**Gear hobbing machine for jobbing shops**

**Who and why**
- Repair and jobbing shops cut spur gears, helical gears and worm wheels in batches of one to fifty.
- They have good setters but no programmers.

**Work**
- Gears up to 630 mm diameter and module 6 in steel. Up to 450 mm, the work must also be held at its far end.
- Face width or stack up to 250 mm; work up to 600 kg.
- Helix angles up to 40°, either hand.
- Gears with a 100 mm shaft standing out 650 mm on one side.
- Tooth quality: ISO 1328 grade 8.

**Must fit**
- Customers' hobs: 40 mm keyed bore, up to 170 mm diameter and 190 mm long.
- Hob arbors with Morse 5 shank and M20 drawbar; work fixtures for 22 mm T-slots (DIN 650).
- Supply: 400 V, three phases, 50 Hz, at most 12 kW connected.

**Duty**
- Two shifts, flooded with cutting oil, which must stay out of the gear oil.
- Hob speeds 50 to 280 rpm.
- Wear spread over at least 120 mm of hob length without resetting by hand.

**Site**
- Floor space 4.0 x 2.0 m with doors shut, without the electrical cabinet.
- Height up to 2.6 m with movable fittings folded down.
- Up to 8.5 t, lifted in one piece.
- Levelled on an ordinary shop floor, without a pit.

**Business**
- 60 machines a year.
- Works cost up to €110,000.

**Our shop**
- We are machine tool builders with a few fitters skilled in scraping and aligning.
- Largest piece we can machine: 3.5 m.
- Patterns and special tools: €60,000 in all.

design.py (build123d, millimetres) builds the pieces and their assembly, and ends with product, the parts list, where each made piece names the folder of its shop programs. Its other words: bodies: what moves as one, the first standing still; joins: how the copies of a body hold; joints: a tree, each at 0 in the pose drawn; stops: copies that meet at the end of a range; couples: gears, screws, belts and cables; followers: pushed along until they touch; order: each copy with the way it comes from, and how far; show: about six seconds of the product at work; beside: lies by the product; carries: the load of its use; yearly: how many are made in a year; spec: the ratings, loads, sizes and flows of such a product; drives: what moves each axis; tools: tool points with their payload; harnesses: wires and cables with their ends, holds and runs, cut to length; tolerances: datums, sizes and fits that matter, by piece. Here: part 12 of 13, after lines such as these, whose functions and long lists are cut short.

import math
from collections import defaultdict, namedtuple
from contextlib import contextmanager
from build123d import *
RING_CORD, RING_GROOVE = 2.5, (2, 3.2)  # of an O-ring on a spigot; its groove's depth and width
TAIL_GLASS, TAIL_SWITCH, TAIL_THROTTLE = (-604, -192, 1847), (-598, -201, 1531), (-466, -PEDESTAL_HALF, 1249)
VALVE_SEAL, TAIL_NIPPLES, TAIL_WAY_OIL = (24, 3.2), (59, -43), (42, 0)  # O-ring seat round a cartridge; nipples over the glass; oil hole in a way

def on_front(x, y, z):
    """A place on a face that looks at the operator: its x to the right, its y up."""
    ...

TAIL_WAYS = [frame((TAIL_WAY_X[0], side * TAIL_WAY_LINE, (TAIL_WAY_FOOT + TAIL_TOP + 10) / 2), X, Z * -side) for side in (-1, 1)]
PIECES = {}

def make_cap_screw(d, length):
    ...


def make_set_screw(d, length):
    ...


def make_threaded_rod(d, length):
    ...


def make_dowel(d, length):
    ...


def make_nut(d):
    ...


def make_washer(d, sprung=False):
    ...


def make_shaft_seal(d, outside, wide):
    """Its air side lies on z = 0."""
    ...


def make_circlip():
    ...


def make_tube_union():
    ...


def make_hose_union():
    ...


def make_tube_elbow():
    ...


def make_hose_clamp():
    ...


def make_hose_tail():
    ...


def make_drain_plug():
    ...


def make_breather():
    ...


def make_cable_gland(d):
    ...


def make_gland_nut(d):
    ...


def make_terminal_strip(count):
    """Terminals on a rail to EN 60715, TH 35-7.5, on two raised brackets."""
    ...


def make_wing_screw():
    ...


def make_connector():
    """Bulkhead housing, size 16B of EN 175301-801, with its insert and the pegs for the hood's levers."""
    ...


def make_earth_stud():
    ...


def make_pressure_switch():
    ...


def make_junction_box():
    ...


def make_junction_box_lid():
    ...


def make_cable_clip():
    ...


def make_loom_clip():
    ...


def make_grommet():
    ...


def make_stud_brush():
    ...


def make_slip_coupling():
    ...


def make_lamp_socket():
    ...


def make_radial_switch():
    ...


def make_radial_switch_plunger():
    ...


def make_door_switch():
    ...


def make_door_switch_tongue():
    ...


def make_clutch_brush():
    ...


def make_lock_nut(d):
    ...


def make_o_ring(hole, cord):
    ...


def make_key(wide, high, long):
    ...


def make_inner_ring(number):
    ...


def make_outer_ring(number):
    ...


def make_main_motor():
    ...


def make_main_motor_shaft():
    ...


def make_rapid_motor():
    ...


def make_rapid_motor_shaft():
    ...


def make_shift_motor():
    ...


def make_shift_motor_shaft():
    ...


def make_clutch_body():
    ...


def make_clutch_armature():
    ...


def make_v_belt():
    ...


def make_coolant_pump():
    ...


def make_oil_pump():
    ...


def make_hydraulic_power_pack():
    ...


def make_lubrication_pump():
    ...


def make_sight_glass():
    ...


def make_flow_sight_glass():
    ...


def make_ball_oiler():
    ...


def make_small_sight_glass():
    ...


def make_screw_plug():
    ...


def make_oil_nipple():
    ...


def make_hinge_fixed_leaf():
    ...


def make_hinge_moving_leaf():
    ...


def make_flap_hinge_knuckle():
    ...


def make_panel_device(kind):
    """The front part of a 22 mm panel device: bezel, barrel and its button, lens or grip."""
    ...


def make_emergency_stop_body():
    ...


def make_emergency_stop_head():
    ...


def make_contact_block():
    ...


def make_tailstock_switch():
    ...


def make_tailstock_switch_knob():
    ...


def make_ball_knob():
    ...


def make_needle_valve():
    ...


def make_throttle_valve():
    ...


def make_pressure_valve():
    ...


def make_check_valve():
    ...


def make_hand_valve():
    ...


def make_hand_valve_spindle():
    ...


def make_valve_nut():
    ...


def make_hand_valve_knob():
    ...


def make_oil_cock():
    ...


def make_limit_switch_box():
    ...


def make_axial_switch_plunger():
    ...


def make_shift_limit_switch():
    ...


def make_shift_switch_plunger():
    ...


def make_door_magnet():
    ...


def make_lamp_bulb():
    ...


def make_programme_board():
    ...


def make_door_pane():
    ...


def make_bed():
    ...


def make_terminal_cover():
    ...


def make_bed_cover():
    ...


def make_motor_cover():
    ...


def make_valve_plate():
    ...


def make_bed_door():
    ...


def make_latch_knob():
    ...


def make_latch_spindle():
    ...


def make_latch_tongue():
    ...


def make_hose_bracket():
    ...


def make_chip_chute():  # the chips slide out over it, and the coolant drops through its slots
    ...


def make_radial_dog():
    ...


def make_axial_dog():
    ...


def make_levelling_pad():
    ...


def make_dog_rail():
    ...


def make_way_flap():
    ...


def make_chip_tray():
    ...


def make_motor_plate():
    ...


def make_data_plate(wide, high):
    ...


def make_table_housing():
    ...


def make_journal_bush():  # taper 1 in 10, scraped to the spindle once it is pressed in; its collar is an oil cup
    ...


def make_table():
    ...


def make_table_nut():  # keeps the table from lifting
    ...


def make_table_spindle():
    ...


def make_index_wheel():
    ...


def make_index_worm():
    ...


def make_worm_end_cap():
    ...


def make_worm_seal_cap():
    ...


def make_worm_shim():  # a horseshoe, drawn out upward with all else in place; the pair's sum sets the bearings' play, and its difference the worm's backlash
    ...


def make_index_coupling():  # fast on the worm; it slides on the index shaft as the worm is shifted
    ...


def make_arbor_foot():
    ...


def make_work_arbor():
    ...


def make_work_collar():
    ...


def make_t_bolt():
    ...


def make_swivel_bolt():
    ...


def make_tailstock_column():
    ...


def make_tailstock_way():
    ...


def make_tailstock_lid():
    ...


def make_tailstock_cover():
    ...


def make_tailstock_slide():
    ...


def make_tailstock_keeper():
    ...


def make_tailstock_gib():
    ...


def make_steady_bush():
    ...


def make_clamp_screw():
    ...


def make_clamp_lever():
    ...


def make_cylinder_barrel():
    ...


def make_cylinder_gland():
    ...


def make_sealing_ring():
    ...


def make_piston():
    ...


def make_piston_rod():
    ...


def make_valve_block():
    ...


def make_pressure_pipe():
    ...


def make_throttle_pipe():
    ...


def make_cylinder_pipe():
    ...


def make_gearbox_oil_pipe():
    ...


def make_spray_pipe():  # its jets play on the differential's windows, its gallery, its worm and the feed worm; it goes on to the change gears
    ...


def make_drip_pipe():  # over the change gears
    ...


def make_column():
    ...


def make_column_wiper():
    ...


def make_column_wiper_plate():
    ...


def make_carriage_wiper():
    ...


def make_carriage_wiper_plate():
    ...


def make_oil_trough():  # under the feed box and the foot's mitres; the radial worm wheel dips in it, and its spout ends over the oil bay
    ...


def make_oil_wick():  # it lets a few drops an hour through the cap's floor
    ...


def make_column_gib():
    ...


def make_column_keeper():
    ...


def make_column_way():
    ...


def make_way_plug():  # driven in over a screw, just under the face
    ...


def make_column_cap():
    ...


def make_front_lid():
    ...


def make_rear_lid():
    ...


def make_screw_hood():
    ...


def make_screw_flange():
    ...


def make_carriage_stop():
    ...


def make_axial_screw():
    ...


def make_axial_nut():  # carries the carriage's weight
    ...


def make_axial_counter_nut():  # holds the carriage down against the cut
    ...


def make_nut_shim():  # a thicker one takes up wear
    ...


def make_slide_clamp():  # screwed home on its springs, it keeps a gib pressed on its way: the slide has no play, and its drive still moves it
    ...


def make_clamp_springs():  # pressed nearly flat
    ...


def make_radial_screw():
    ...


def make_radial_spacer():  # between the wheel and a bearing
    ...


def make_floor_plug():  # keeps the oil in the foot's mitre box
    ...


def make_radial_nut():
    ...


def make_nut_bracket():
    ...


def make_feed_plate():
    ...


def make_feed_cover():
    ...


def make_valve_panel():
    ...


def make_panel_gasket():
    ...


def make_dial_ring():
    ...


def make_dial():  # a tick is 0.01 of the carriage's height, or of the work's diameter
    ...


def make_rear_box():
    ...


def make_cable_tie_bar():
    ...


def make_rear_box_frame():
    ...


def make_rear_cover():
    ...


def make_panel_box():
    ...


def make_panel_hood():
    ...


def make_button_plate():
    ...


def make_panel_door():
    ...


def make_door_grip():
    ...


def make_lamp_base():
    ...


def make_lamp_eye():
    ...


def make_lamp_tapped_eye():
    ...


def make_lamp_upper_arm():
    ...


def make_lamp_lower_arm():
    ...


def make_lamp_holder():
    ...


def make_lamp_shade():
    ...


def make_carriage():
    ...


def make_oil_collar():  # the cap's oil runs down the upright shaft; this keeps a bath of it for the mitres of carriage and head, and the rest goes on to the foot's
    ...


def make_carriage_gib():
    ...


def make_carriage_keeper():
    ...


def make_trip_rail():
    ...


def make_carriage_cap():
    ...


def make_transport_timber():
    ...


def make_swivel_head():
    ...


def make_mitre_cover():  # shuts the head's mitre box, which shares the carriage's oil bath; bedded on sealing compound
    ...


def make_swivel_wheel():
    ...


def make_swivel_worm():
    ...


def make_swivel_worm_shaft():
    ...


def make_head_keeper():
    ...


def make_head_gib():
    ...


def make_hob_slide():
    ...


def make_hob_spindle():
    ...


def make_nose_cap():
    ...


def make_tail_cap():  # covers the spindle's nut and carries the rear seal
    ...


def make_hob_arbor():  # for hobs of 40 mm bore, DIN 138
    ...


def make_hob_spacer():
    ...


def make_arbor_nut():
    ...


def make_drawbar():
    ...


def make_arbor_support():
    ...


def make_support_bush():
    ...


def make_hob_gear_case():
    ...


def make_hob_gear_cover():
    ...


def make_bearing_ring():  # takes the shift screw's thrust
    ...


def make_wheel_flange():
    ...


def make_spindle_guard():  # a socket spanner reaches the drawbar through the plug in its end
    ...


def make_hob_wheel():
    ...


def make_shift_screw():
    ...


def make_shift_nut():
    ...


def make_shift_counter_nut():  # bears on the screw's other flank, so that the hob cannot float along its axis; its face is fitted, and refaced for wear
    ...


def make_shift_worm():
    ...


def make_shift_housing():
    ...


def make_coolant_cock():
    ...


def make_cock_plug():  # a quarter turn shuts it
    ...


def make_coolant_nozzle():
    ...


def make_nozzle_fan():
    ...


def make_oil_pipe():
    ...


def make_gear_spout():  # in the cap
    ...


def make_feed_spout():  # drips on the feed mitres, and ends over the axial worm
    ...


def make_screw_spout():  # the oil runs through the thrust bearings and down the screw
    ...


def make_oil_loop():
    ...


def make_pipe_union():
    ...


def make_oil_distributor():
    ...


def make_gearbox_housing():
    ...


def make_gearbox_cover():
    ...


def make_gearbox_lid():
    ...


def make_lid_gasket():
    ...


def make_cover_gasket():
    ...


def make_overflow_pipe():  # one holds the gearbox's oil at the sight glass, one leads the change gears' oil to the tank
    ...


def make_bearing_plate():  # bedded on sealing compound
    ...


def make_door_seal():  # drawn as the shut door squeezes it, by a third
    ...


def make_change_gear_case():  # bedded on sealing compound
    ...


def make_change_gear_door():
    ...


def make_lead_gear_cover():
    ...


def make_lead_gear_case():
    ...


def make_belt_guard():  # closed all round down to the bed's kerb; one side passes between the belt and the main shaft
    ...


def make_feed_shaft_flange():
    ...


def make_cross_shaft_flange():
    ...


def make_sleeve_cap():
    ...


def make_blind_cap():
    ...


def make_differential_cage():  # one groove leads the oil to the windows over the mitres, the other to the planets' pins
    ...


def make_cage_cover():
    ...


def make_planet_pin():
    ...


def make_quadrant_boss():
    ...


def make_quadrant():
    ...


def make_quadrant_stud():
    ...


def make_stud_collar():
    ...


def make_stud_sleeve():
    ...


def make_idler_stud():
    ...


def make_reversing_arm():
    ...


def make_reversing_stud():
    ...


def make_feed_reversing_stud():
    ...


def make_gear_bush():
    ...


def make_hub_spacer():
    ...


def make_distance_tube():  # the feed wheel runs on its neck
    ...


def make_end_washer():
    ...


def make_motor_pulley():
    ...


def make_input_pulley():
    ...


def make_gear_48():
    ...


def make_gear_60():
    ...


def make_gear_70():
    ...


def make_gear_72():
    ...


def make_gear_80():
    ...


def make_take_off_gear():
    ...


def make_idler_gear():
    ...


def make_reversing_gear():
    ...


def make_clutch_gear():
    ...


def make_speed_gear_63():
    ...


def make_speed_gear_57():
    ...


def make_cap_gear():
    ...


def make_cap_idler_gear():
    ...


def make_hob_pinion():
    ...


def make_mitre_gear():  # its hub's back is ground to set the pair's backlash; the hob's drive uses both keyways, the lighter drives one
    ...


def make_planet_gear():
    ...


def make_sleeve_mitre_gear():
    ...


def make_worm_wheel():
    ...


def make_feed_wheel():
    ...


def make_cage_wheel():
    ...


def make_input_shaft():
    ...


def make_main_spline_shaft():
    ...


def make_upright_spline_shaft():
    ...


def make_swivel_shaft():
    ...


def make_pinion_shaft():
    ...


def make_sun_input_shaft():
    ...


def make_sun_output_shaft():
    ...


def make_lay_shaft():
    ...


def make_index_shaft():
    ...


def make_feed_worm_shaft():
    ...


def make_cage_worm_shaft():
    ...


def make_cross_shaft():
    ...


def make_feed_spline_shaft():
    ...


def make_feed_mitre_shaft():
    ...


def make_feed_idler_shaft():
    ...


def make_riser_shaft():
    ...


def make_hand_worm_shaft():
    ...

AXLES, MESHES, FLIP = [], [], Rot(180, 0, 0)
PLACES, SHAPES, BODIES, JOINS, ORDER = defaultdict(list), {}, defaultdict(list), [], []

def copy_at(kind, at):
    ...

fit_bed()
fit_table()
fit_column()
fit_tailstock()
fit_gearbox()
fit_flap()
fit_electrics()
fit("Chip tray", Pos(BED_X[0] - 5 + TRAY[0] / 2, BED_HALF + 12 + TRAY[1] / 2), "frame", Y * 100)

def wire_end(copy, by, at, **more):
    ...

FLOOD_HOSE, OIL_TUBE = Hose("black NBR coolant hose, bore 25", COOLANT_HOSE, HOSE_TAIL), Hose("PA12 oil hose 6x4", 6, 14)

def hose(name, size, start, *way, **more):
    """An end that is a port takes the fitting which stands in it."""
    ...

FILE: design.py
for side, up, face, past in zip(("Near", "Far"), TAIL_NIPPLES, TAIL_WAYS, ((-590, -85, 1700), (-640, 30, 1680))):
    nipple = on_front(TAIL_GLASS[0], TAIL_GLASS[1] - 1, TAIL_GLASS[2] + up)
    hose(f"{side} tailstock way oil", OIL_TUBE, wire_end(copy_at("Oil nipple", nipple), "fitting", nipple * Pos(0, 0, -8) * FLIP), past,
         wire_end(copy_at("Tailstock way", face), "fitting", face * Pos(*TAIL_WAY_OIL) * FLIP), after="Tailstock column-1")

if __name__ == "__main__":
    assembly = Compound(children=[
        *[at * piece for piece in [make_bed()] for at in PLACES["Bed"]],  # Bed
        *[at * piece for piece in [make_levelling_pad()] for at in PLACES["Levelling pad"]],  # Levelling pad
        *[at * piece for piece in [make_threaded_rod(16, 140)] for at in PLACES["Stud M16x140"]],  # Stud M16x140
        *[at * piece for piece in [make_nut(16)] for at in PLACES["Nut M16"]],  # Nut M16
        *[at * piece for piece in [make_lubrication_pump()] for at in PLACES["Lubrication pump"]],  # Lubrication pump
        *[at * piece for piece in [make_cap_screw(6, 16)] for at in PLACES["Cap screw M6x16"]],  # Cap screw M6x16
        *[at * piece for piece in [make_hydraulic_power_pack()] for at in PLACES["Hydraulic power pack"]],  # Hydraulic power pack
        *[at * piece for piece in [make_hose_union()] for at in PLACES["Hose union"]],  # Hose union
        *[at * piece for piece in [make_pipe_union()] for at in PLACES["Pipe union"]],  # Pipe union
        *[at * piece for piece in [make_loom_clip()] for at in PLACES["Loom clip"]],  # Loom clip
        *[at * piece for piece in [make_threaded_rod(16, 100)] for at in PLACES["Stud M16x100"]],  # Stud M16x100
        *[at * piece for piece in [make_motor_plate()] for at in PLACES["Motor plate"]],  # Motor plate
        *[at * piece for piece in [make_main_motor()] for at in PLACES["Main motor"]],  # Main motor
        *[at * piece for piece in [make_main_motor_shaft()] for at in PLACES["Main motor shaft"]],  # Main motor shaft
        *[at * piece for piece in [make_motor_pulley()] for at in PLACES["Motor pulley"]],  # Motor pulley
        *[at * piece for piece in [make_set_screw(8, 10)] for at in PLACES["Set screw M8x10"]],  # Set screw M8x10
        *[at * piece for piece in [make_washer(16)] for at in PLACES["Washer M16"]],  # Washer M16
        *[at * piece for piece in [make_coolant_pump()] for at in PLACES["Coolant pump"]],  # Coolant pump
        *[at * piece for piece in [make_cap_screw(6, 20)] for at in PLACES["Cap screw M6x20"]],  # Cap screw M6x20
        *[at * piece for piece in [make_oil_pump()] for at in PLACES["Oil pump"]],  # Oil pump
        *[at * piece for piece in [make_hose_tail()] for at in PLACES["Hose tail"]],  # Hose tail
        *[at * piece for piece in [make_hose_bracket()] for at in PLACES["Hose bracket"]],  # Hose bracket
        *[at * piece for piece in [make_cap_screw(8, 25)] for at in PLACES["Cap screw M8x25"]],  # Cap screw M8x25
        *[at * piece for piece in [make_hose_clamp()] for at in PLACES["Hose clamp"]],  # Hose clamp
        *[at * piece for piece in [make_cap_screw(6, 70)] for at in PLACES["Cap screw M6x70"]],  # Cap screw M6x70
        *[at * piece for piece in [make_tube_elbow()] for at in PLACES["Tube elbow"]],  # Tube elbow
        *[at * piece for piece in [make_pressure_switch()] for at in PLACES["Pressure switch"]],  # Pressure switch
        *[at * piece for piece in [make_chip_chute()] for at in PLACES["Chip chute"]],  # Chip chute
        *[at * piece for piece in [make_radial_switch()] for at in PLACES["Radial switch"]],  # Radial switch
        *[at * piece for piece in [make_radial_switch_plunger()] for at in PLACES["Radial switch plunger"]],  # Radial switch plunger
        *[at * piece for piece in [make_cap_screw(5, 16)] for at in PLACES["Cap screw M5x16"]],  # Cap screw M5x16
        *[at * piece for piece in [make_inner_ring("6008")] for at in PLACES["Inner ring 6008"]],  # Inner ring 6008
        *[at * piece for piece in [make_outer_ring("6008")] for at in PLACES["Outer ring 6008"]],  # Outer ring 6008
        *[at * piece for piece in [make_shaft_seal(40, 68, 10)] for at in PLACES["Shaft seal 40x68"]],  # Shaft seal 40x68
        *[at * piece for piece in [make_valve_plate()] for at in PLACES["Valve plate"]],  # Valve plate
        *[at * piece for piece in [make_hand_valve()] for at in PLACES["Hand valve"]],  # Hand valve
        *[at * piece for piece in [make_hand_valve_spindle()] for at in PLACES["Hand valve spindle"]],  # Hand valve spindle
        *[at * piece for piece in [make_valve_nut()] for at in PLACES["Valve nut"]],  # Valve nut
        *[at * piece for piece in [make_hand_valve_knob()] for at in PLACES["Hand valve knob"]],  # Hand valve knob
        *[at * piece for piece in [make_set_screw(6, 8)] for at in PLACES["Set screw M6x8"]],  # Set screw M6x8
        *[at * piece for piece in [make_screw_plug()] for at in PLACES["Screw plug"]],  # Screw plug
        *[at * piece for piece in [make_flow_sight_glass()] for at in PLACES["Flow sight glass"]],  # Flow sight glass
        *[at * piece for piece in [make_sight_glass()] for at in PLACES["Sight glass"]],  # Sight glass

        *[at * piece for piece in [make_small_sight_glass()] for at in PLACES["Small sight glass"]],  # Small sight glass
        *[at * piece for piece in [make_oil_nipple()] for at in PLACES["Oil nipple"]],  # Oil nipple
        *[at * piece for piece in [make_dog_rail()] for at in PLACES["Dog rail"]],  # Dog rail
        *[at * piece for piece in [make_data_plate(106, 32)] for at in PLACES["Valve label"]],  # Valve label
        *[at * piece for piece in [make_latch_spindle()] for at in PLACES["Latch spindle"]],  # Latch spindle
        *[at * piece for piece in [make_latch_tongue()] for at in PLACES["Latch tongue"]],  # Latch tongue
        *[at * piece for piece in [make_nut(10)] for at in PLACES["Nut M10"]],  # Nut M10
        *[at * piece for piece in [make_bed_door()] for at in PLACES["Bed door"]],  # Bed door
        *[at * piece for piece in [make_latch_knob()] for at in PLACES["Latch knob"]],  # Latch knob
        *[at * piece for piece in [make_dowel(12, 50)] for at in PLACES["Dowel 12x50"]],  # Dowel 12x50
        *[at * piece for piece in [make_dowel(4, 20)] for at in PLACES["Dowel 4x20"]],  # Dowel 4x20
        *[at * piece for piece in [make_table_housing()] for at in PLACES["Table housing"]],  # Table housing
        *[at * piece for piece in [make_journal_bush()] for at in PLACES["Journal bush"]],  # Journal bush
        *[at * piece for piece in [make_table()] for at in PLACES["Table"]],  # Table
        *[at * piece for piece in [make_table_spindle()] for at in PLACES["Table spindle"]],  # Table spindle
        *[at * piece for piece in [make_cap_screw(12, 45)] for at in PLACES["Cap screw M12x45"]],  # Cap screw M12x45
        *[at * piece for piece in [make_index_wheel()] for at in PLACES["Index wheel"]],  # Index wheel
        *[at * piece for piece in [make_cap_screw(12, 60)] for at in PLACES["Cap screw M12x60"]],  # Cap screw M12x60
        *[at * piece for piece in [make_table_nut()] for at in PLACES["Table nut"]],  # Table nut
        *[at * piece for piece in [make_set_screw(10, 20)] for at in PLACES["Set screw M10x20"]],  # Set screw M10x20
        *[at * piece for piece in [make_drain_plug()] for at in PLACES["Drain plug"]],  # Drain plug
        *[at * piece for piece in [make_index_worm()] for at in PLACES["Index worm"]],  # Index worm
        *[at * piece for piece in [make_inner_ring("30211")] for at in PLACES["Inner ring 30211"]],  # Inner ring 30211
        *[at * piece for piece in [make_outer_ring("30211")] for at in PLACES["Outer ring 30211"]],  # Outer ring 30211
        *[at * piece for piece in [make_worm_shim()] for at in PLACES["Worm shim"]],  # Worm shim
        *[at * piece for piece in [make_o_ring(96, RING_CORD)] for at in PLACES["Worm cap seal"]],  # Worm cap seal
        *[at * piece for piece in [make_worm_end_cap()] for at in PLACES["Worm end cap"]],  # Worm end cap
        *[at * piece for piece in [make_cap_screw(8, 35)] for at in PLACES["Cap screw M8x35"]],  # Cap screw M8x35
        *[at * piece for piece in [make_worm_seal_cap()] for at in PLACES["Worm seal cap"]],  # Worm seal cap
        *[at * piece for piece in [make_shaft_seal(55, 72, 8)] for at in PLACES["Shaft seal 55x72"]],  # Shaft seal 55x72
        *[at * piece for piece in [make_key(8, 7, 25)] for at in PLACES["Key 8x7"]],  # Key 8x7
        *[at * piece for piece in [make_index_coupling()] for at in PLACES["Index coupling"]],  # Index coupling
        *[at * piece for piece in [make_cap_screw(16, 50)] for at in PLACES["Cap screw M16x50"]],  # Cap screw M16x50
        *[at * piece for piece in [make_dowel(10, 50)] for at in PLACES["Dowel 10x50"]],  # Dowel 10x50
        *[at * piece for piece in [make_cable_gland(6)] for at in PLACES["Cable gland M12"]],  # Cable gland M12
        *[at * piece for piece in [make_t_bolt()] for at in PLACES["T-bolt"]],  # T-bolt
        *[at * piece for piece in [make_arbor_foot()] for at in PLACES["Arbor foot"]],  # Arbor foot
        *[at * piece for piece in [make_work_arbor()] for at in PLACES["Work arbor"]],  # Work arbor
        *[at * piece for piece in [make_work_collar()] for at in PLACES["Work collar"]],  # Work collar
        *[at * piece for piece in [make_nut(36)] for at in PLACES["Nut M36"]],  # Nut M36
        *[at * piece for piece in [make_column()] for at in PLACES["Column"]],  # Column
        *[at * piece for piece in [make_upright_spline_shaft()] for at in PLACES["Upright spline shaft"]],  # Upright spline shaft
        *[at * piece for piece in [make_inner_ring("6206")] for at in PLACES["Inner ring 6206"]],  # Inner ring 6206
        *[at * piece for piece in [make_outer_ring("6206")] for at in PLACES["Outer ring 6206"]],  # Outer ring 6206
        *[at * piece for piece in [make_key(8, 7, 28)] for at in PLACES["Key 8x7x28"]],  # Key 8x7x28
        *[at * piece for piece in [make_mitre_gear()] for at in PLACES["Mitre gear"]],  # Mitre gear
        *[at * piece for piece in [make_circlip()] for at in PLACES["Circlip"]],  # Circlip
        *[at * piece for piece in [make_sleeve_mitre_gear()] for at in PLACES["Sleeve mitre gear"]],  # Sleeve mitre gear
        *[at * piece for piece in [make_inner_ring("6210")] for at in PLACES["Inner ring 6210"]],  # Inner ring 6210
        *[at * piece for piece in [make_outer_ring("6210")] for at in PLACES["Outer ring 6210"]],  # Outer ring 6210
        *[at * piece for piece in [make_sleeve_cap()] for at in PLACES["Sleeve cap"]],  # Sleeve cap
        *[at * piece for piece in [make_floor_plug()] for at in PLACES["Floor plug"]],  # Floor plug
        *[at * piece for piece in [make_grommet()] for at in PLACES["Grommet"]],  # Grommet
        *[at * piece for piece in [make_inner_ring("6205")] for at in PLACES["Inner ring 6205"]],  # Inner ring 6205
        *[at * piece for piece in [make_outer_ring("6205")] for at in PLACES["Outer ring 6205"]],  # Outer ring 6205
        *[at * piece for piece in [make_hand_worm_shaft()] for at in PLACES["Hand worm shaft"]],  # Hand worm shaft
        *[at * piece for piece in [make_worm_wheel()] for at in PLACES["Worm wheel"]],  # Worm wheel
        *[at * piece for piece in [make_radial_screw()] for at in PLACES["Radial screw"]],  # Radial screw
        *[at * piece for piece in [make_inner_ring("30206")] for at in PLACES["Inner ring 30206"]],  # Inner ring 30206
        *[at * piece for piece in [make_outer_ring("30206")] for at in PLACES["Outer ring 30206"]],  # Outer ring 30206
        *[at * piece for piece in [make_radial_spacer()] for at in PLACES["Radial spacer"]],  # Radial spacer
        *[at * piece for piece in [make_radial_nut()] for at in PLACES["Radial nut"]],  # Radial nut
        *[at * piece for piece in [make_nut_bracket()] for at in PLACES["Nut bracket"]],  # Nut bracket
        *[at * piece for piece in [make_lock_nut(30)] for at in PLACES["Lock nut M30"]],  # Lock nut M30
        *[at * piece for piece in [make_riser_shaft()] for at in PLACES["Riser shaft"]],  # Riser shaft
        *[at * piece for piece in [make_hub_spacer()] for at in PLACES["Hub spacer"]],  # Hub spacer
        *[at * piece for piece in [make_end_washer()] for at in PLACES["End washer"]],  # End washer
        *[at * piece for piece in [make_washer(10, True)] for at in PLACES["Spring washer M10"]],  # Spring washer M10
        *[at * piece for piece in [make_cap_screw(10, 25)] for at in PLACES["Cap screw M10x25"]],  # Cap screw M10x25
        *[at * piece for piece in [make_clutch_body()] for at in PLACES["Clutch body"]],  # Clutch body
        *[at * piece for piece in [make_clutch_armature()] for at in PLACES["Clutch armature"]],  # Clutch armature
        *[at * piece for piece in [make_threaded_rod(10, 165)] for at in PLACES["Stud M10x165"]],  # Stud M10x165
        *[at * piece for piece in [make_stud_brush()] for at in PLACES["Stud brush"]],  # Stud brush
        *[at * piece for piece in [make_clutch_gear()] for at in PLACES["Clutch gear"]],  # Clutch gear
        *[at * piece for piece in [make_gear_bush()] for at in PLACES["Gear bush"]],  # Gear bush
        *[at * piece for piece in [make_dowel(6, 30)] for at in PLACES["Dowel 6x30"]],  # Dowel 6x30
        *[at * piece for piece in [make_feed_idler_shaft()] for at in PLACES["Feed idler shaft"]],  # Feed idler shaft
        *[at * piece for piece in [make_gear_80()] for at in PLACES["Gear 80"]],  # Gear 80
        *[at * piece for piece in [make_feed_mitre_shaft()] for at in PLACES["Feed mitre shaft"]],  # Feed mitre shaft
        *[at * piece for piece in [make_gear_48()] for at in PLACES["Gear 48"]],  # Gear 48
        *[at * piece for piece in [make_feed_plate()] for at in PLACES["Feed plate"]],  # Feed plate
        *[at * piece for piece in [make_idler_gear()] for at in PLACES["Idler gear"]],  # Idler gear
        *[at * piece for piece in [make_idler_stud()] for at in PLACES["Idler stud"]],  # Idler stud
        *[at * piece for piece in [make_feed_spout()] for at in PLACES["Feed spout"]],  # Feed spout
        *[at * piece for piece in [make_cap_screw(10, 35)] for at in PLACES["Cap screw M10x35"]],  # Cap screw M10x35
        *[at * piece for piece in [make_dial_ring()] for at in PLACES["Dial ring"]],  # Dial ring
        *[at * piece for piece in [make_shaft_seal(25, 40, 7)] for at in PLACES["Shaft seal 25x40"]],  # Shaft seal 25x40
        *[at * piece for piece in [make_dial()] for at in PLACES["Dial"]],  # Dial
        *[at * piece for piece in [make_feed_cover()] for at in PLACES["Feed cover"]],  # Feed cover
        *[at * piece for piece in [make_oil_trough()] for at in PLACES["Oil trough"]],  # Oil trough
        *[at * piece for piece in [make_column_wiper()] for at in PLACES["Column wiper"]],  # Column wiper
        *[at * piece for piece in [make_column_wiper_plate()] for at in PLACES["Column wiper plate"]],  # Column wiper plate
        *[at * piece for piece in [make_limit_switch_box()] for at in PLACES["Limit switch box"]],  # Limit switch box
        *[at * piece for piece in [make_axial_switch_plunger()] for at in PLACES["Axial switch plunger"]],  # Axial switch plunger
        *[at * piece for piece in [make_cap_screw(6, 50)] for at in PLACES["Cap screw M6x50"]],  # Cap screw M6x50
        *[at * piece for piece in [make_column_way()] for at in PLACES["Column way"]],  # Column way
        *[at * piece for piece in [make_way_plug()] for at in PLACES["Way plug"]],  # Way plug
        *[at * piece for piece in [make_carriage()] for at in PLACES["Carriage"]],  # Carriage
        *[at * piece for piece in [make_carriage_wiper()] for at in PLACES["Carriage wiper"]],  # Carriage wiper
        *[at * piece for piece in [make_carriage_wiper_plate()] for at in PLACES["Carriage wiper plate"]],  # Carriage wiper plate
        *[at * piece for piece in [make_swivel_shaft()] for at in PLACES["Swivel shaft"]],  # Swivel shaft
        *[at * piece for piece in [make_blind_cap()] for at in PLACES["Blind cap"]],  # Blind cap
        *[at * piece for piece in [make_oil_collar()] for at in PLACES["Oil collar"]],  # Oil collar
        *[at * piece for piece in [make_o_ring(166, RING_CORD)] for at in PLACES["Spigot seal"]],  # Spigot seal
        *[at * piece for piece in [make_axial_nut()] for at in PLACES["Axial nut"]],  # Axial nut
        *[at * piece for piece in [make_nut_shim()] for at in PLACES["Nut shim"]],  # Nut shim
        *[at * piece for piece in [make_axial_counter_nut()] for at in PLACES["Axial counter nut"]],  # Axial counter nut
        *[at * piece for piece in [make_cap_screw(10, 60)] for at in PLACES["Cap screw M10x60"]],  # Cap screw M10x60
        *[at * piece for piece in [make_carriage_cap()] for at in PLACES["Carriage cap"]],  # Carriage cap
        *[at * piece for piece in [make_swivel_bolt()] for at in PLACES["Swivel bolt"]],  # Swivel bolt
        *[at * piece for piece in [make_swivel_head()] for at in PLACES["Swivel head"]],  # Swivel head
        *[at * piece for piece in [make_ball_oiler()] for at in PLACES["Ball oiler"]],  # Ball oiler
        *[at * piece for piece in [make_swivel_wheel()] for at in PLACES["Swivel wheel"]],  # Swivel wheel
        *[at * piece for piece in [make_pinion_shaft()] for at in PLACES["Pinion shaft"]],  # Pinion shaft
        *[at * piece for piece in [make_shaft_seal(38, 62, 7)] for at in PLACES["Shaft seal 38x62"]],  # Shaft seal 38x62
        *[at * piece for piece in [make_mitre_cover()] for at in PLACES["Mitre cover"]],  # Mitre cover
        *[at * piece for piece in [make_hob_slide()] for at in PLACES["Hob slide"]],  # Hob slide
        *[at * piece for piece in [make_shift_nut()] for at in PLACES["Shift nut"]],  # Shift nut
        *[at * piece for piece in [make_shift_counter_nut()] for at in PLACES["Shift counter nut"]],  # Shift counter nut
        *[at * piece for piece in [make_hob_spindle()] for at in PLACES["Hob spindle"]],  # Hob spindle
        *[at * piece for piece in [make_inner_ring("32012")] for at in PLACES["Inner ring 32012"]],  # Inner ring 32012
        *[at * piece for piece in [make_outer_ring("32012")] for at in PLACES["Outer ring 32012"]],  # Outer ring 32012
        *[at * piece for piece in [make_lock_nut(60)] for at in PLACES["Lock nut M60"]],  # Lock nut M60
        *[at * piece for piece in [make_tail_cap()] for at in PLACES["Tail cap"]],  # Tail cap
        *[at * piece for piece in [make_nose_cap()] for at in PLACES["Nose cap"]],  # Nose cap
        *[at * piece for piece in [make_shaft_seal(75, 95, 10)] for at in PLACES["Shaft seal 75x95"]],  # Shaft seal 75x95
        *[at * piece for piece in [make_hob_arbor()] for at in PLACES["Hob arbor"]],  # Hob arbor
        *[at * piece for piece in [make_drawbar()] for at in PLACES["Drawbar"]],  # Drawbar
        *[at * piece for piece in [make_hob_spacer()] for at in PLACES["Hob spacer"]],  # Hob spacer
        *[at * piece for piece in [make_arbor_nut()] for at in PLACES["Arbor nut"]],  # Arbor nut
        *[at * piece for piece in [make_arbor_support()] for at in PLACES["Arbor support"]],  # Arbor support
        *[at * piece for piece in [make_support_bush()] for at in PLACES["Support bush"]],  # Support bush
        *[at * piece for piece in [make_oil_pipe()] for at in PLACES["Oil pipe"]],  # Oil pipe
        *[at * piece for piece in [make_oil_distributor()] for at in PLACES["Oil distributor"]],  # Oil distributor
        *[at * piece for piece in [make_oil_loop()] for at in PLACES["Oil loop"]],  # Oil loop
        *[at * piece for piece in [make_head_gib()] for at in PLACES["Head gib"]],  # Head gib
        *[at * piece for piece in [make_clamp_springs()] for at in PLACES["Clamp springs"]],  # Clamp springs
        *[at * piece for piece in [make_slide_clamp()] for at in PLACES["Slide clamp"]],  # Slide clamp
        *[at * piece for piece in [make_head_keeper()] for at in PLACES["Head keeper"]],  # Head keeper
        *[at * piece for piece in [make_hob_gear_case()] for at in PLACES["Hob gear case"]],  # Hob gear case
        *[at * piece for piece in [make_shaft_seal(28, 40, 7)] for at in PLACES["Shaft seal 28x40"]],  # Shaft seal 28x40
        *[at * piece for piece in [make_wheel_flange()] for at in PLACES["Wheel flange"]],  # Wheel flange
        *[at * piece for piece in [make_cap_screw(12, 35)] for at in PLACES["Cap screw M12x35"]],  # Cap screw M12x35
        *[at * piece for piece in [make_hob_wheel()] for at in PLACES["Hob wheel"]],  # Hob wheel
        *[at * piece for piece in [make_inner_ring("6015")] for at in PLACES["Inner ring 6015"]],  # Inner ring 6015
        *[at * piece for piece in [make_outer_ring("6015")] for at in PLACES["Outer ring 6015"]],  # Outer ring 6015
        *[at * piece for piece in [make_key(8, 7, 36)] for at in PLACES["Key 8x7x36"]],  # Key 8x7x36
        *[at * piece for piece in [make_hob_pinion()] for at in PLACES["Hob pinion"]],  # Hob pinion
        *[at * piece for piece in [make_shift_screw()] for at in PLACES["Shift screw"]],  # Shift screw
        *[at * piece for piece in [make_hob_gear_cover()] for at in PLACES["Hob gear cover"]],  # Hob gear cover
        *[at * piece for piece in [make_bearing_ring()] for at in PLACES["Bearing ring"]],  # Bearing ring
        *[at * piece for piece in [make_shift_housing()] for at in PLACES["Shift housing"]],  # Shift housing
        *[at * piece for piece in [make_shift_motor()] for at in PLACES["Shift motor"]],  # Shift motor
        *[at * piece for piece in [make_shift_motor_shaft()] for at in PLACES["Shift motor shaft"]],  # Shift motor shaft
        *[at * piece for piece in [make_shift_worm()] for at in PLACES["Shift worm"]],  # Shift worm
        *[at * piece for piece in [make_spindle_guard()] for at in PLACES["Spindle guard"]],  # Spindle guard
        *[at * piece for piece in [make_shift_limit_switch()] for at in PLACES["Shift limit switch"]],  # Shift limit switch
        *[at * piece for piece in [make_shift_switch_plunger()] for at in PLACES["Shift switch plunger"]],  # Shift switch plunger
        *[at * piece for piece in [make_coolant_cock()] for at in PLACES["Coolant cock"]],  # Coolant cock
        *[at * piece for piece in [make_cock_plug()] for at in PLACES["Cock plug"]],  # Cock plug
        *[at * piece for piece in [make_washer(12)] for at in PLACES["Washer M12"]],  # Washer M12
        *[at * piece for piece in [make_nut(12)] for at in PLACES["Nut M12"]],  # Nut M12
        *[at * piece for piece in [make_coolant_nozzle()] for at in PLACES["Coolant nozzle"]],  # Coolant nozzle
        *[at * piece for piece in [make_nozzle_fan()] for at in PLACES["Nozzle fan"]],  # Nozzle fan
        *[at * piece for piece in [make_cable_clip()] for at in PLACES["Cable clip"]],  # Cable clip
        *[at * piece for piece in [make_cap_screw(5, 12)] for at in PLACES["Cap screw M5x12"]],  # Cap screw M5x12
        *[at * piece for piece in [make_swivel_worm()] for at in PLACES["Swivel worm"]],  # Swivel worm
        *[at * piece for piece in [make_swivel_worm_shaft()] for at in PLACES["Swivel worm shaft"]],  # Swivel worm shaft
        *[at * piece for piece in [make_carriage_gib()] for at in PLACES["Carriage gib"]],  # Carriage gib
        *[at * piece for piece in [make_carriage_keeper()] for at in PLACES["Carriage keeper"]],  # Carriage keeper
        *[at * piece for piece in [make_axial_dog()] for at in PLACES["Axial dog"]],  # Axial dog
        *[at * piece for piece in [make_trip_rail()] for at in PLACES["Trip rail"]],  # Trip rail
        *[at * piece for piece in [make_cap_screw(4, 12)] for at in PLACES["Cap screw M4x12"]],  # Cap screw M4x12
        *[at * piece for piece in [make_axial_screw()] for at in PLACES["Axial screw"]],  # Axial screw
        *[at * piece for piece in [make_screw_flange()] for at in PLACES["Screw flange"]],  # Screw flange
        *[at * piece for piece in [make_inner_ring("30210")] for at in PLACES["Inner ring 30210"]],  # Inner ring 30210
        *[at * piece for piece in [make_outer_ring("30210")] for at in PLACES["Outer ring 30210"]],  # Outer ring 30210
        *[at * piece for piece in [make_column_cap()] for at in PLACES["Column cap"]],  # Column cap
        *[at * piece for piece in [make_carriage_stop()] for at in PLACES["Carriage stop"]],  # Carriage stop
        *[at * piece for piece in [make_oil_wick()] for at in PLACES["Oil wick"]],  # Oil wick
        *[at * piece for piece in [make_data_plate(130, 58)] for at in PLACES["Cap plate"]],  # Cap plate
        *[at * piece for piece in [make_washer(20)] for at in PLACES["Washer M20"]],  # Washer M20
        *[at * piece for piece in [make_nut(20)] for at in PLACES["Nut M20"]],  # Nut M20
        *[at * piece for piece in [make_lock_nut(50)] for at in PLACES["Lock nut M50"]],  # Lock nut M50
        *[at * piece for piece in [make_screw_spout()] for at in PLACES["Screw spout"]],  # Screw spout
        *[at * piece for piece in [make_cap_gear()] for at in PLACES["Cap gear"]],  # Cap gear
        *[at * piece for piece in [make_cap_idler_gear()] for at in PLACES["Cap idler gear"]],  # Cap idler gear
        *[at * piece for piece in [make_gear_spout()] for at in PLACES["Gear spout"]],  # Gear spout
        *[at * piece for piece in [make_front_lid()] for at in PLACES["Front lid"]],  # Front lid
        *[at * piece for piece in [make_rear_lid()] for at in PLACES["Rear lid"]],  # Rear lid
        *[at * piece for piece in [make_screw_hood()] for at in PLACES["Screw hood"]],  # Screw hood
        *[at * piece for piece in [make_panel_box()] for at in PLACES["Panel box"]],  # Panel box
        *[at * piece for piece in [make_panel_hood()] for at in PLACES["Panel hood"]],  # Panel hood
        *[at * piece for piece in [make_programme_board()] for at in PLACES["Programme board"]],  # Programme board
        *[at * piece for piece in [make_door_magnet()] for at in PLACES["Door magnet"]],  # Door magnet
        *[at * piece for piece in [make_panel_door()] for at in PLACES["Panel door"]],  # Panel door
        *[at * piece for piece in [make_door_pane()] for at in PLACES["Door pane"]],  # Door pane
        *[at * piece for piece in [make_door_grip()] for at in PLACES["Door grip"]],  # Door grip
        *[at * piece for piece in [make_data_plate(510, 60)] for at in PLACES["Name plate"]],  # Name plate
        *[at * piece for piece in [make_lamp_base()] for at in PLACES["Lamp base"]],  # Lamp base
        *[at * piece for piece in [make_dowel(3, 14)] for at in PLACES["Dowel 3x14"]],  # Dowel 3x14
        *[at * piece for piece in [make_lamp_lower_arm()] for at in PLACES["Lamp lower arm"]],  # Lamp lower arm
        *[at * piece for piece in [make_lamp_tapped_eye()] for at in PLACES["Lamp tapped eye"]],  # Lamp tapped eye
        *[at * piece for piece in [make_lamp_upper_arm()] for at in PLACES["Lamp upper arm"]],  # Lamp upper arm
        *[at * piece for piece in [make_lamp_eye()] for at in PLACES["Lamp eye"]],  # Lamp eye
        *[at * piece for piece in [make_washer(6, True)] for at in PLACES["Spring washer M6"]],  # Spring washer M6
        *[at * piece for piece in [make_wing_screw()] for at in PLACES["Wing screw"]],  # Wing screw
        *[at * piece for piece in [make_lamp_holder()] for at in PLACES["Lamp holder"]],  # Lamp holder
        *[at * piece for piece in [make_lamp_socket()] for at in PLACES["Lamp socket"]],  # Lamp socket
        *[at * piece for piece in [make_threaded_rod(8, 25)] for at in PLACES["Stud M8x25"]],  # Stud M8x25
        *[at * piece for piece in [make_lamp_shade()] for at in PLACES["Lamp shade"]],  # Lamp shade
        *[at * piece for piece in [make_lamp_bulb()] for at in PLACES["Lamp bulb"]],  # Lamp bulb
        *[at * piece for piece in [make_rear_box()] for at in PLACES["Rear box"]],  # Rear box
        *[at * piece for piece in [make_rear_box_frame()] for at in PLACES["Rear box frame"]],  # Rear box frame
        *[at * piece for piece in [make_column_gib()] for at in PLACES["Column gib"]],  # Column gib
        *[at * piece for piece in [make_column_keeper()] for at in PLACES["Column keeper"]],  # Column keeper
        *[at * piece for piece in [make_radial_dog()] for at in PLACES["Radial dog"]],  # Radial dog
        *[at * piece for piece in [make_transport_timber()] for at in PLACES["Transport timber"]],  # Transport timber
        *[at * piece for piece in [make_threaded_rod(20, 100)] for at in PLACES["Stud M20x100"]],  # Stud M20x100
        *[at * piece for piece in [make_tailstock_column()] for at in PLACES["Tailstock column"]],  # Tailstock column
        *[at * piece for piece in [make_tailstock_way()] for at in PLACES["Tailstock way"]],  # Tailstock way
        *[at * piece for piece in [make_valve_block()] for at in PLACES["Valve block"]],  # Valve block
        *[at * piece for piece in [make_o_ring(20, 2.5)] for at in PLACES["Valve seal"]],  # Valve seal
        *[at * piece for piece in [make_tube_union()] for at in PLACES["Tube union"]],  # Tube union
        *[at * piece for piece in [make_pressure_valve()] for at in PLACES["Pressure valve"]],  # Pressure valve
        *[at * piece for piece in [make_throttle_valve()] for at in PLACES["Throttle valve"]],  # Throttle valve
        *[at * piece for piece in [make_cylinder_barrel()] for at in PLACES["Cylinder barrel"]],  # Cylinder barrel
        *[at * piece for piece in [make_piston()] for at in PLACES["Piston"]],  # Piston
        *[at * piece for piece in [make_o_ring(35, 3)] for at in PLACES["Piston seal"]],  # Piston seal
        *[at * piece for piece in [make_piston_rod()] for at in PLACES["Piston rod"]],  # Piston rod
        *[at * piece for piece in [make_sealing_ring()] for at in PLACES["Sealing ring"]],  # Sealing ring
        *[at * piece for piece in [make_cylinder_gland()] for at in PLACES["Cylinder gland"]],  # Cylinder gland
        *[at * piece for piece in [make_o_ring(22, 3)] for at in PLACES["Rod seal"]],  # Rod seal
        *[at * piece for piece in [make_check_valve()] for at in PLACES["Check valve"]],  # Check valve
        *[at * piece for piece in [make_pressure_pipe()] for at in PLACES["Pressure pipe"]],  # Pressure pipe
        *[at * piece for piece in [make_cylinder_pipe()] for at in PLACES["Cylinder pipe"]],  # Cylinder pipe
        *[at * piece for piece in [make_throttle_pipe()] for at in PLACES["Throttle pipe"]],  # Throttle pipe
        *[at * piece for piece in [make_tailstock_slide()] for at in PLACES["Tailstock slide"]],  # Tailstock slide
        *[at * piece for piece in [make_steady_bush()] for at in PLACES["Steady bush"]],  # Steady bush
        *[at * piece for piece in [make_clamp_screw()] for at in PLACES["Clamp screw"]],  # Clamp screw
        *[at * piece for piece in [make_clamp_lever()] for at in PLACES["Clamp lever"]],  # Clamp lever
        *[at * piece for piece in [make_ball_knob()] for at in PLACES["Ball knob"]],  # Ball knob
        *[at * piece for piece in [make_tailstock_gib()] for at in PLACES["Tailstock gib"]],  # Tailstock gib
        *[at * piece for piece in [make_tailstock_keeper()] for at in PLACES["Tailstock keeper"]],  # Tailstock keeper
        *[at * piece for piece in [make_tailstock_switch()] for at in PLACES["Tailstock switch"]],  # Tailstock switch
        *[at * piece for piece in [make_tailstock_switch_knob()] for at in PLACES["Tailstock switch knob"]],  # Tailstock switch knob
        *[at * piece for piece in [make_data_plate(308, 220)] for at in PLACES["Machine sign"]],  # Machine sign
        *[at * piece for piece in [make_cable_gland(8)] for at in PLACES["Cable gland M16"]],  # Cable gland M16
        *[at * piece for piece in [make_gearbox_housing()] for at in PLACES["Gearbox housing"]],  # Gearbox housing
        *[at * piece for piece in [make_cross_shaft()] for at in PLACES["Cross shaft"]],  # Cross shaft
        *[at * piece for piece in [make_feed_wheel()] for at in PLACES["Feed wheel"]],  # Feed wheel
        *[at * piece for piece in [make_distance_tube()] for at in PLACES["Distance tube"]],  # Distance tube
        *[at * piece for piece in [make_inner_ring("6207")] for at in PLACES["Inner ring 6207"]],  # Inner ring 6207
        *[at * piece for piece in [make_outer_ring("6207")] for at in PLACES["Outer ring 6207"]],  # Outer ring 6207
        *[at * piece for piece in [make_cross_shaft_flange()] for at in PLACES["Cross shaft flange"]],  # Cross shaft flange
        *[at * piece for piece in [make_shaft_seal(35, 52, 7)] for at in PLACES["Shaft seal 35x52"]],  # Shaft seal 35x52
        *[at * piece for piece in [make_clutch_brush()] for at in PLACES["Clutch brush"]],  # Clutch brush
        *[at * piece for piece in [make_feed_spline_shaft()] for at in PLACES["Feed spline shaft"]],  # Feed spline shaft
        *[at * piece for piece in [make_feed_shaft_flange()] for at in PLACES["Feed shaft flange"]],  # Feed shaft flange
        *[at * piece for piece in [make_shaft_seal(40, 52, 7)] for at in PLACES["Shaft seal 40x52"]],  # Shaft seal 40x52
        *[at * piece for piece in [make_shaft_seal(30, 52, 7)] for at in PLACES["Shaft seal 30x52"]],  # Shaft seal 30x52
        *[at * piece for piece in [make_feed_worm_shaft()] for at in PLACES["Feed worm shaft"]],  # Feed worm shaft
        *[at * piece for piece in [make_differential_cage()] for at in PLACES["Differential cage"]],  # Differential cage
        *[at * piece for piece in [make_sun_input_shaft()] for at in PLACES["Sun input shaft"]],  # Sun input shaft
        *[at * piece for piece in [make_planet_gear()] for at in PLACES["Planet gear"]],  # Planet gear
        *[at * piece for piece in [make_planet_pin()] for at in PLACES["Planet pin"]],  # Planet pin
        *[at * piece for piece in [make_sun_output_shaft()] for at in PLACES["Sun output shaft"]],  # Sun output shaft
        *[at * piece for piece in [make_cage_cover()] for at in PLACES["Cage cover"]],  # Cage cover
        *[at * piece for piece in [make_cage_wheel()] for at in PLACES["Cage wheel"]],  # Cage wheel
        *[at * piece for piece in [make_index_shaft()] for at in PLACES["Index shaft"]],  # Index shaft
        *[at * piece for piece in [make_lay_shaft()] for at in PLACES["Lay shaft"]],  # Lay shaft
        *[at * piece for piece in [make_main_spline_shaft()] for at in PLACES["Main spline shaft"]],  # Main spline shaft
        *[at * piece for piece in [make_key(10, 8, 25)] for at in PLACES["Key 10x8"]],  # Key 10x8
        *[at * piece for piece in [make_take_off_gear()] for at in PLACES["Take off gear"]],  # Take off gear
        *[at * piece for piece in [make_input_shaft()] for at in PLACES["Input shaft"]],  # Input shaft
        *[at * piece for piece in [make_input_pulley()] for at in PLACES["Input pulley"]],  # Input pulley
        *[at * piece for piece in [make_overflow_pipe()] for at in PLACES["Overflow pipe"]],  # Overflow pipe
        *[at * piece for piece in [make_spray_pipe()] for at in PLACES["Spray pipe"]],  # Spray pipe
        *[at * piece for piece in [make_bearing_plate()] for at in PLACES["Bearing plate"]],  # Bearing plate
        *[at * piece for piece in [make_cage_worm_shaft()] for at in PLACES["Cage worm shaft"]],  # Cage worm shaft
        *[at * piece for piece in [make_speed_gear_63()] for at in PLACES["Speed gear 63"]],  # Speed gear 63
        *[at * piece for piece in [make_speed_gear_57()] for at in PLACES["Speed gear 57"]],  # Speed gear 57
        *[at * piece for piece in [make_gear_72()] for at in PLACES["Gear 72"]],  # Gear 72
        *[at * piece for piece in [make_reversing_arm()] for at in PLACES["Reversing arm"]],  # Reversing arm
        *[at * piece for piece in [make_reversing_stud()] for at in PLACES["Reversing stud"]],  # Reversing stud
        *[at * piece for piece in [make_reversing_gear()] for at in PLACES["Reversing gear"]],  # Reversing gear
        *[at * piece for piece in [make_quadrant_boss()] for at in PLACES["Quadrant boss"]],  # Quadrant boss
        *[at * piece for piece in [make_quadrant()] for at in PLACES["Quadrant"]],  # Quadrant
        *[at * piece for piece in [make_stud_collar()] for at in PLACES["Stud collar"]],  # Stud collar
        *[at * piece for piece in [make_stud_sleeve()] for at in PLACES["Stud sleeve"]],  # Stud sleeve
        *[at * piece for piece in [make_gear_60()] for at in PLACES["Gear 60"]],  # Gear 60
        *[at * piece for piece in [make_gear_70()] for at in PLACES["Gear 70"]],  # Gear 70
        *[at * piece for piece in [make_quadrant_stud()] for at in PLACES["Quadrant stud"]],  # Quadrant stud
        *[at * piece for piece in [make_lid_gasket()] for at in PLACES["Lid gasket"]],  # Lid gasket
        *[at * piece for piece in [make_cover_gasket()] for at in PLACES["Cover gasket"]],  # Cover gasket
        *[at * piece for piece in [make_gearbox_lid()] for at in PLACES["Gearbox lid"]],  # Gearbox lid
        *[at * piece for piece in [make_breather()] for at in PLACES["Breather"]],  # Breather
        *[at * piece for piece in [make_gearbox_cover()] for at in PLACES["Gearbox cover"]],  # Gearbox cover
        *[at * piece for piece in [make_data_plate(150, 125)] for at in PLACES["Speed chart"]],  # Speed chart
        *[at * piece for piece in [make_oil_cock()] for at in PLACES["Oil cock"]],  # Oil cock
        *[at * piece for piece in [make_slip_coupling()] for at in PLACES["Slip coupling"]],  # Slip coupling
        *[at * piece for piece in [make_lead_gear_case()] for at in PLACES["Lead gear case"]],  # Lead gear case
        *[at * piece for piece in [make_rapid_motor()] for at in PLACES["Rapid motor"]],  # Rapid motor
        *[at * piece for piece in [make_rapid_motor_shaft()] for at in PLACES["Rapid motor shaft"]],  # Rapid motor shaft
        *[at * piece for piece in [make_gearbox_oil_pipe()] for at in PLACES["Gearbox oil pipe"]],  # Gearbox oil pipe
        *[at * piece for piece in [make_v_belt()] for at in PLACES["V-belt"]],  # V-belt
        *[at * piece for piece in [make_belt_guard()] for at in PLACES["Belt guard"]],  # Belt guard
        *[at * piece for piece in [make_change_gear_case()] for at in PLACES["Change gear case"]],  # Change gear case
        *[at * piece for piece in [make_door_seal()] for at in PLACES["Door seal"]],  # Door seal
        *[at * piece for piece in [make_drip_pipe()] for at in PLACES["Drip pipe"]],  # Drip pipe
        *[at * piece for piece in [make_feed_reversing_stud()] for at in PLACES["Feed reversing stud"]],  # Feed reversing stud
        *[at * piece for piece in [make_door_switch()] for at in PLACES["Door switch"]],  # Door switch
        *[at * piece for piece in [make_door_switch_tongue()] for at in PLACES["Door switch tongue"]],  # Door switch tongue
        *[at * piece for piece in [make_change_gear_door()] for at in PLACES["Change gear door"]],  # Change gear door
        *[at * piece for piece in [make_hinge_fixed_leaf()] for at in PLACES["Hinge fixed leaf"]],  # Hinge fixed leaf
        *[at * piece for piece in [make_hinge_moving_leaf()] for at in PLACES["Hinge moving leaf"]],  # Hinge moving leaf
        *[at * piece for piece in [make_way_flap()] for at in PLACES["Way flap"]],  # Way flap
        *[at * piece for piece in [make_flap_hinge_knuckle()] for at in PLACES["Flap hinge knuckle"]],  # Flap hinge knuckle
        *[at * piece for piece in [make_junction_box()] for at in PLACES["Junction box"]],  # Junction box
        *[at * piece for piece in [make_earth_stud()] for at in PLACES["Earth stud"]],  # Earth stud
        *[at * piece for piece in [make_connector()] for at in PLACES["Power connector"]],  # Power connector
        *[at * piece for piece in [make_connector()] for at in PLACES["Control connector"]],  # Control connector
        *[at * piece for piece in [make_cable_gland(12)] for at in PLACES["Cable gland M20"]],  # Cable gland M20
        *[at * piece for piece in [make_gland_nut(6)] for at in PLACES["Gland nut M12"]],  # Gland nut M12
        *[at * piece for piece in [make_gland_nut(8)] for at in PLACES["Gland nut M16"]],  # Gland nut M16
        *[at * piece for piece in [make_gland_nut(12)] for at in PLACES["Gland nut M20"]],  # Gland nut M20
        *[at * piece for piece in [make_cable_gland(17)] for at in PLACES["Cable gland M25"]],  # Cable gland M25
        *[at * piece for piece in [make_gland_nut(17)] for at in PLACES["Gland nut M25"]],  # Gland nut M25
        *[at * piece for piece in [make_cable_tie_bar()] for at in PLACES["Cable tie bar"]],  # Cable tie bar
        *[at * piece for piece in [make_terminal_strip(22)] for at in PLACES["Terminal strip 22"]],  # Terminal strip 22
        *[at * piece for piece in [make_terminal_strip(72)] for at in PLACES["Terminal strip 72"]],  # Terminal strip 72
        *[at * piece for piece in [make_terminal_strip(42)] for at in PLACES["Terminal strip 42"]],  # Terminal strip 42
        *[at * piece for piece in [make_button_plate()] for at in PLACES["Button plate"]],  # Button plate
        *[at * piece for piece in [make_panel_device("push")] for at in PLACES["White button"]],  # White button
        *[at * piece for piece in [make_panel_device("selector")] for at in PLACES["Selector"]],  # Selector
        *[at * piece for piece in [make_panel_device("push")] for at in PLACES["Black button"]],  # Black button
        *[at * piece for piece in [make_panel_device("push")] for at in PLACES["Red button"]],  # Red button
        *[at * piece for piece in [make_panel_device("pilot")] for at in PLACES["Pilot lamp"]],  # Pilot lamp
        *[at * piece for piece in [make_panel_device("push")] for at in PLACES["Green button"]],  # Green button
        *[at * piece for piece in [make_panel_device("push")] for at in PLACES["Blue button"]],  # Blue button
        *[at * piece for piece in [make_panel_device("lever")] for at in PLACES["Mode selector"]],  # Mode selector
        *[at * piece for piece in [make_emergency_stop_body()] for at in PLACES["Emergency stop body"]],  # Emergency stop body
        *[at * piece for piece in [make_emergency_stop_head()] for at in PLACES["Emergency stop head"]],  # Emergency stop head
        *[at * piece for piece in [make_contact_block()] for at in PLACES["Contact block"]],  # Contact block
        *[at * piece for piece in [make_panel_gasket()] for at in PLACES["Panel gasket"]],  # Panel gasket
        *[at * piece for piece in [make_valve_panel()] for at in PLACES["Valve panel"]],  # Valve panel

        *[at * piece for piece in [make_needle_valve()] for at in PLACES["Needle valve"]],  # Needle valve
        *[at * piece for piece in [make_data_plate(195, 52)] for at in PLACES["Oil chart"]],  # Oil chart
        *[at * piece for piece in [make_lead_gear_cover()] for at in PLACES["Lead gear cover"]],  # Lead gear cover
        *[at * piece for piece in [make_junction_box_lid()] for at in PLACES["Junction box lid"]],  # Junction box lid
        *[at * piece for piece in [make_terminal_cover()] for at in PLACES["Terminal cover"]],  # Terminal cover
        *[at * piece for piece in [make_bed_cover()] for at in PLACES["Bed cover"]],  # Bed cover
        *[at * piece for piece in [make_motor_cover()] for at in PLACES["Motor cover"]],  # Motor cover
        *[at * piece for piece in [make_tailstock_lid()] for at in PLACES["Tailstock lid"]],  # Tailstock lid
        *[at * piece for piece in [make_tailstock_cover()] for at in PLACES["Tailstock cover"]],  # Tailstock cover
        *[at * piece for piece in [make_rear_cover()] for at in PLACES["Rear cover"]],  # Rear cover
        *[at * piece for piece in [make_chip_tray()] for at in PLACES["Chip tray"]],  # Chip tray
    ])

product = {
    "name": "Gear hobbing machine",
    "yearly": 60,

    "pieces": PIECES,
    "bodies": dict(BODIES),
    "joins": JOINS,
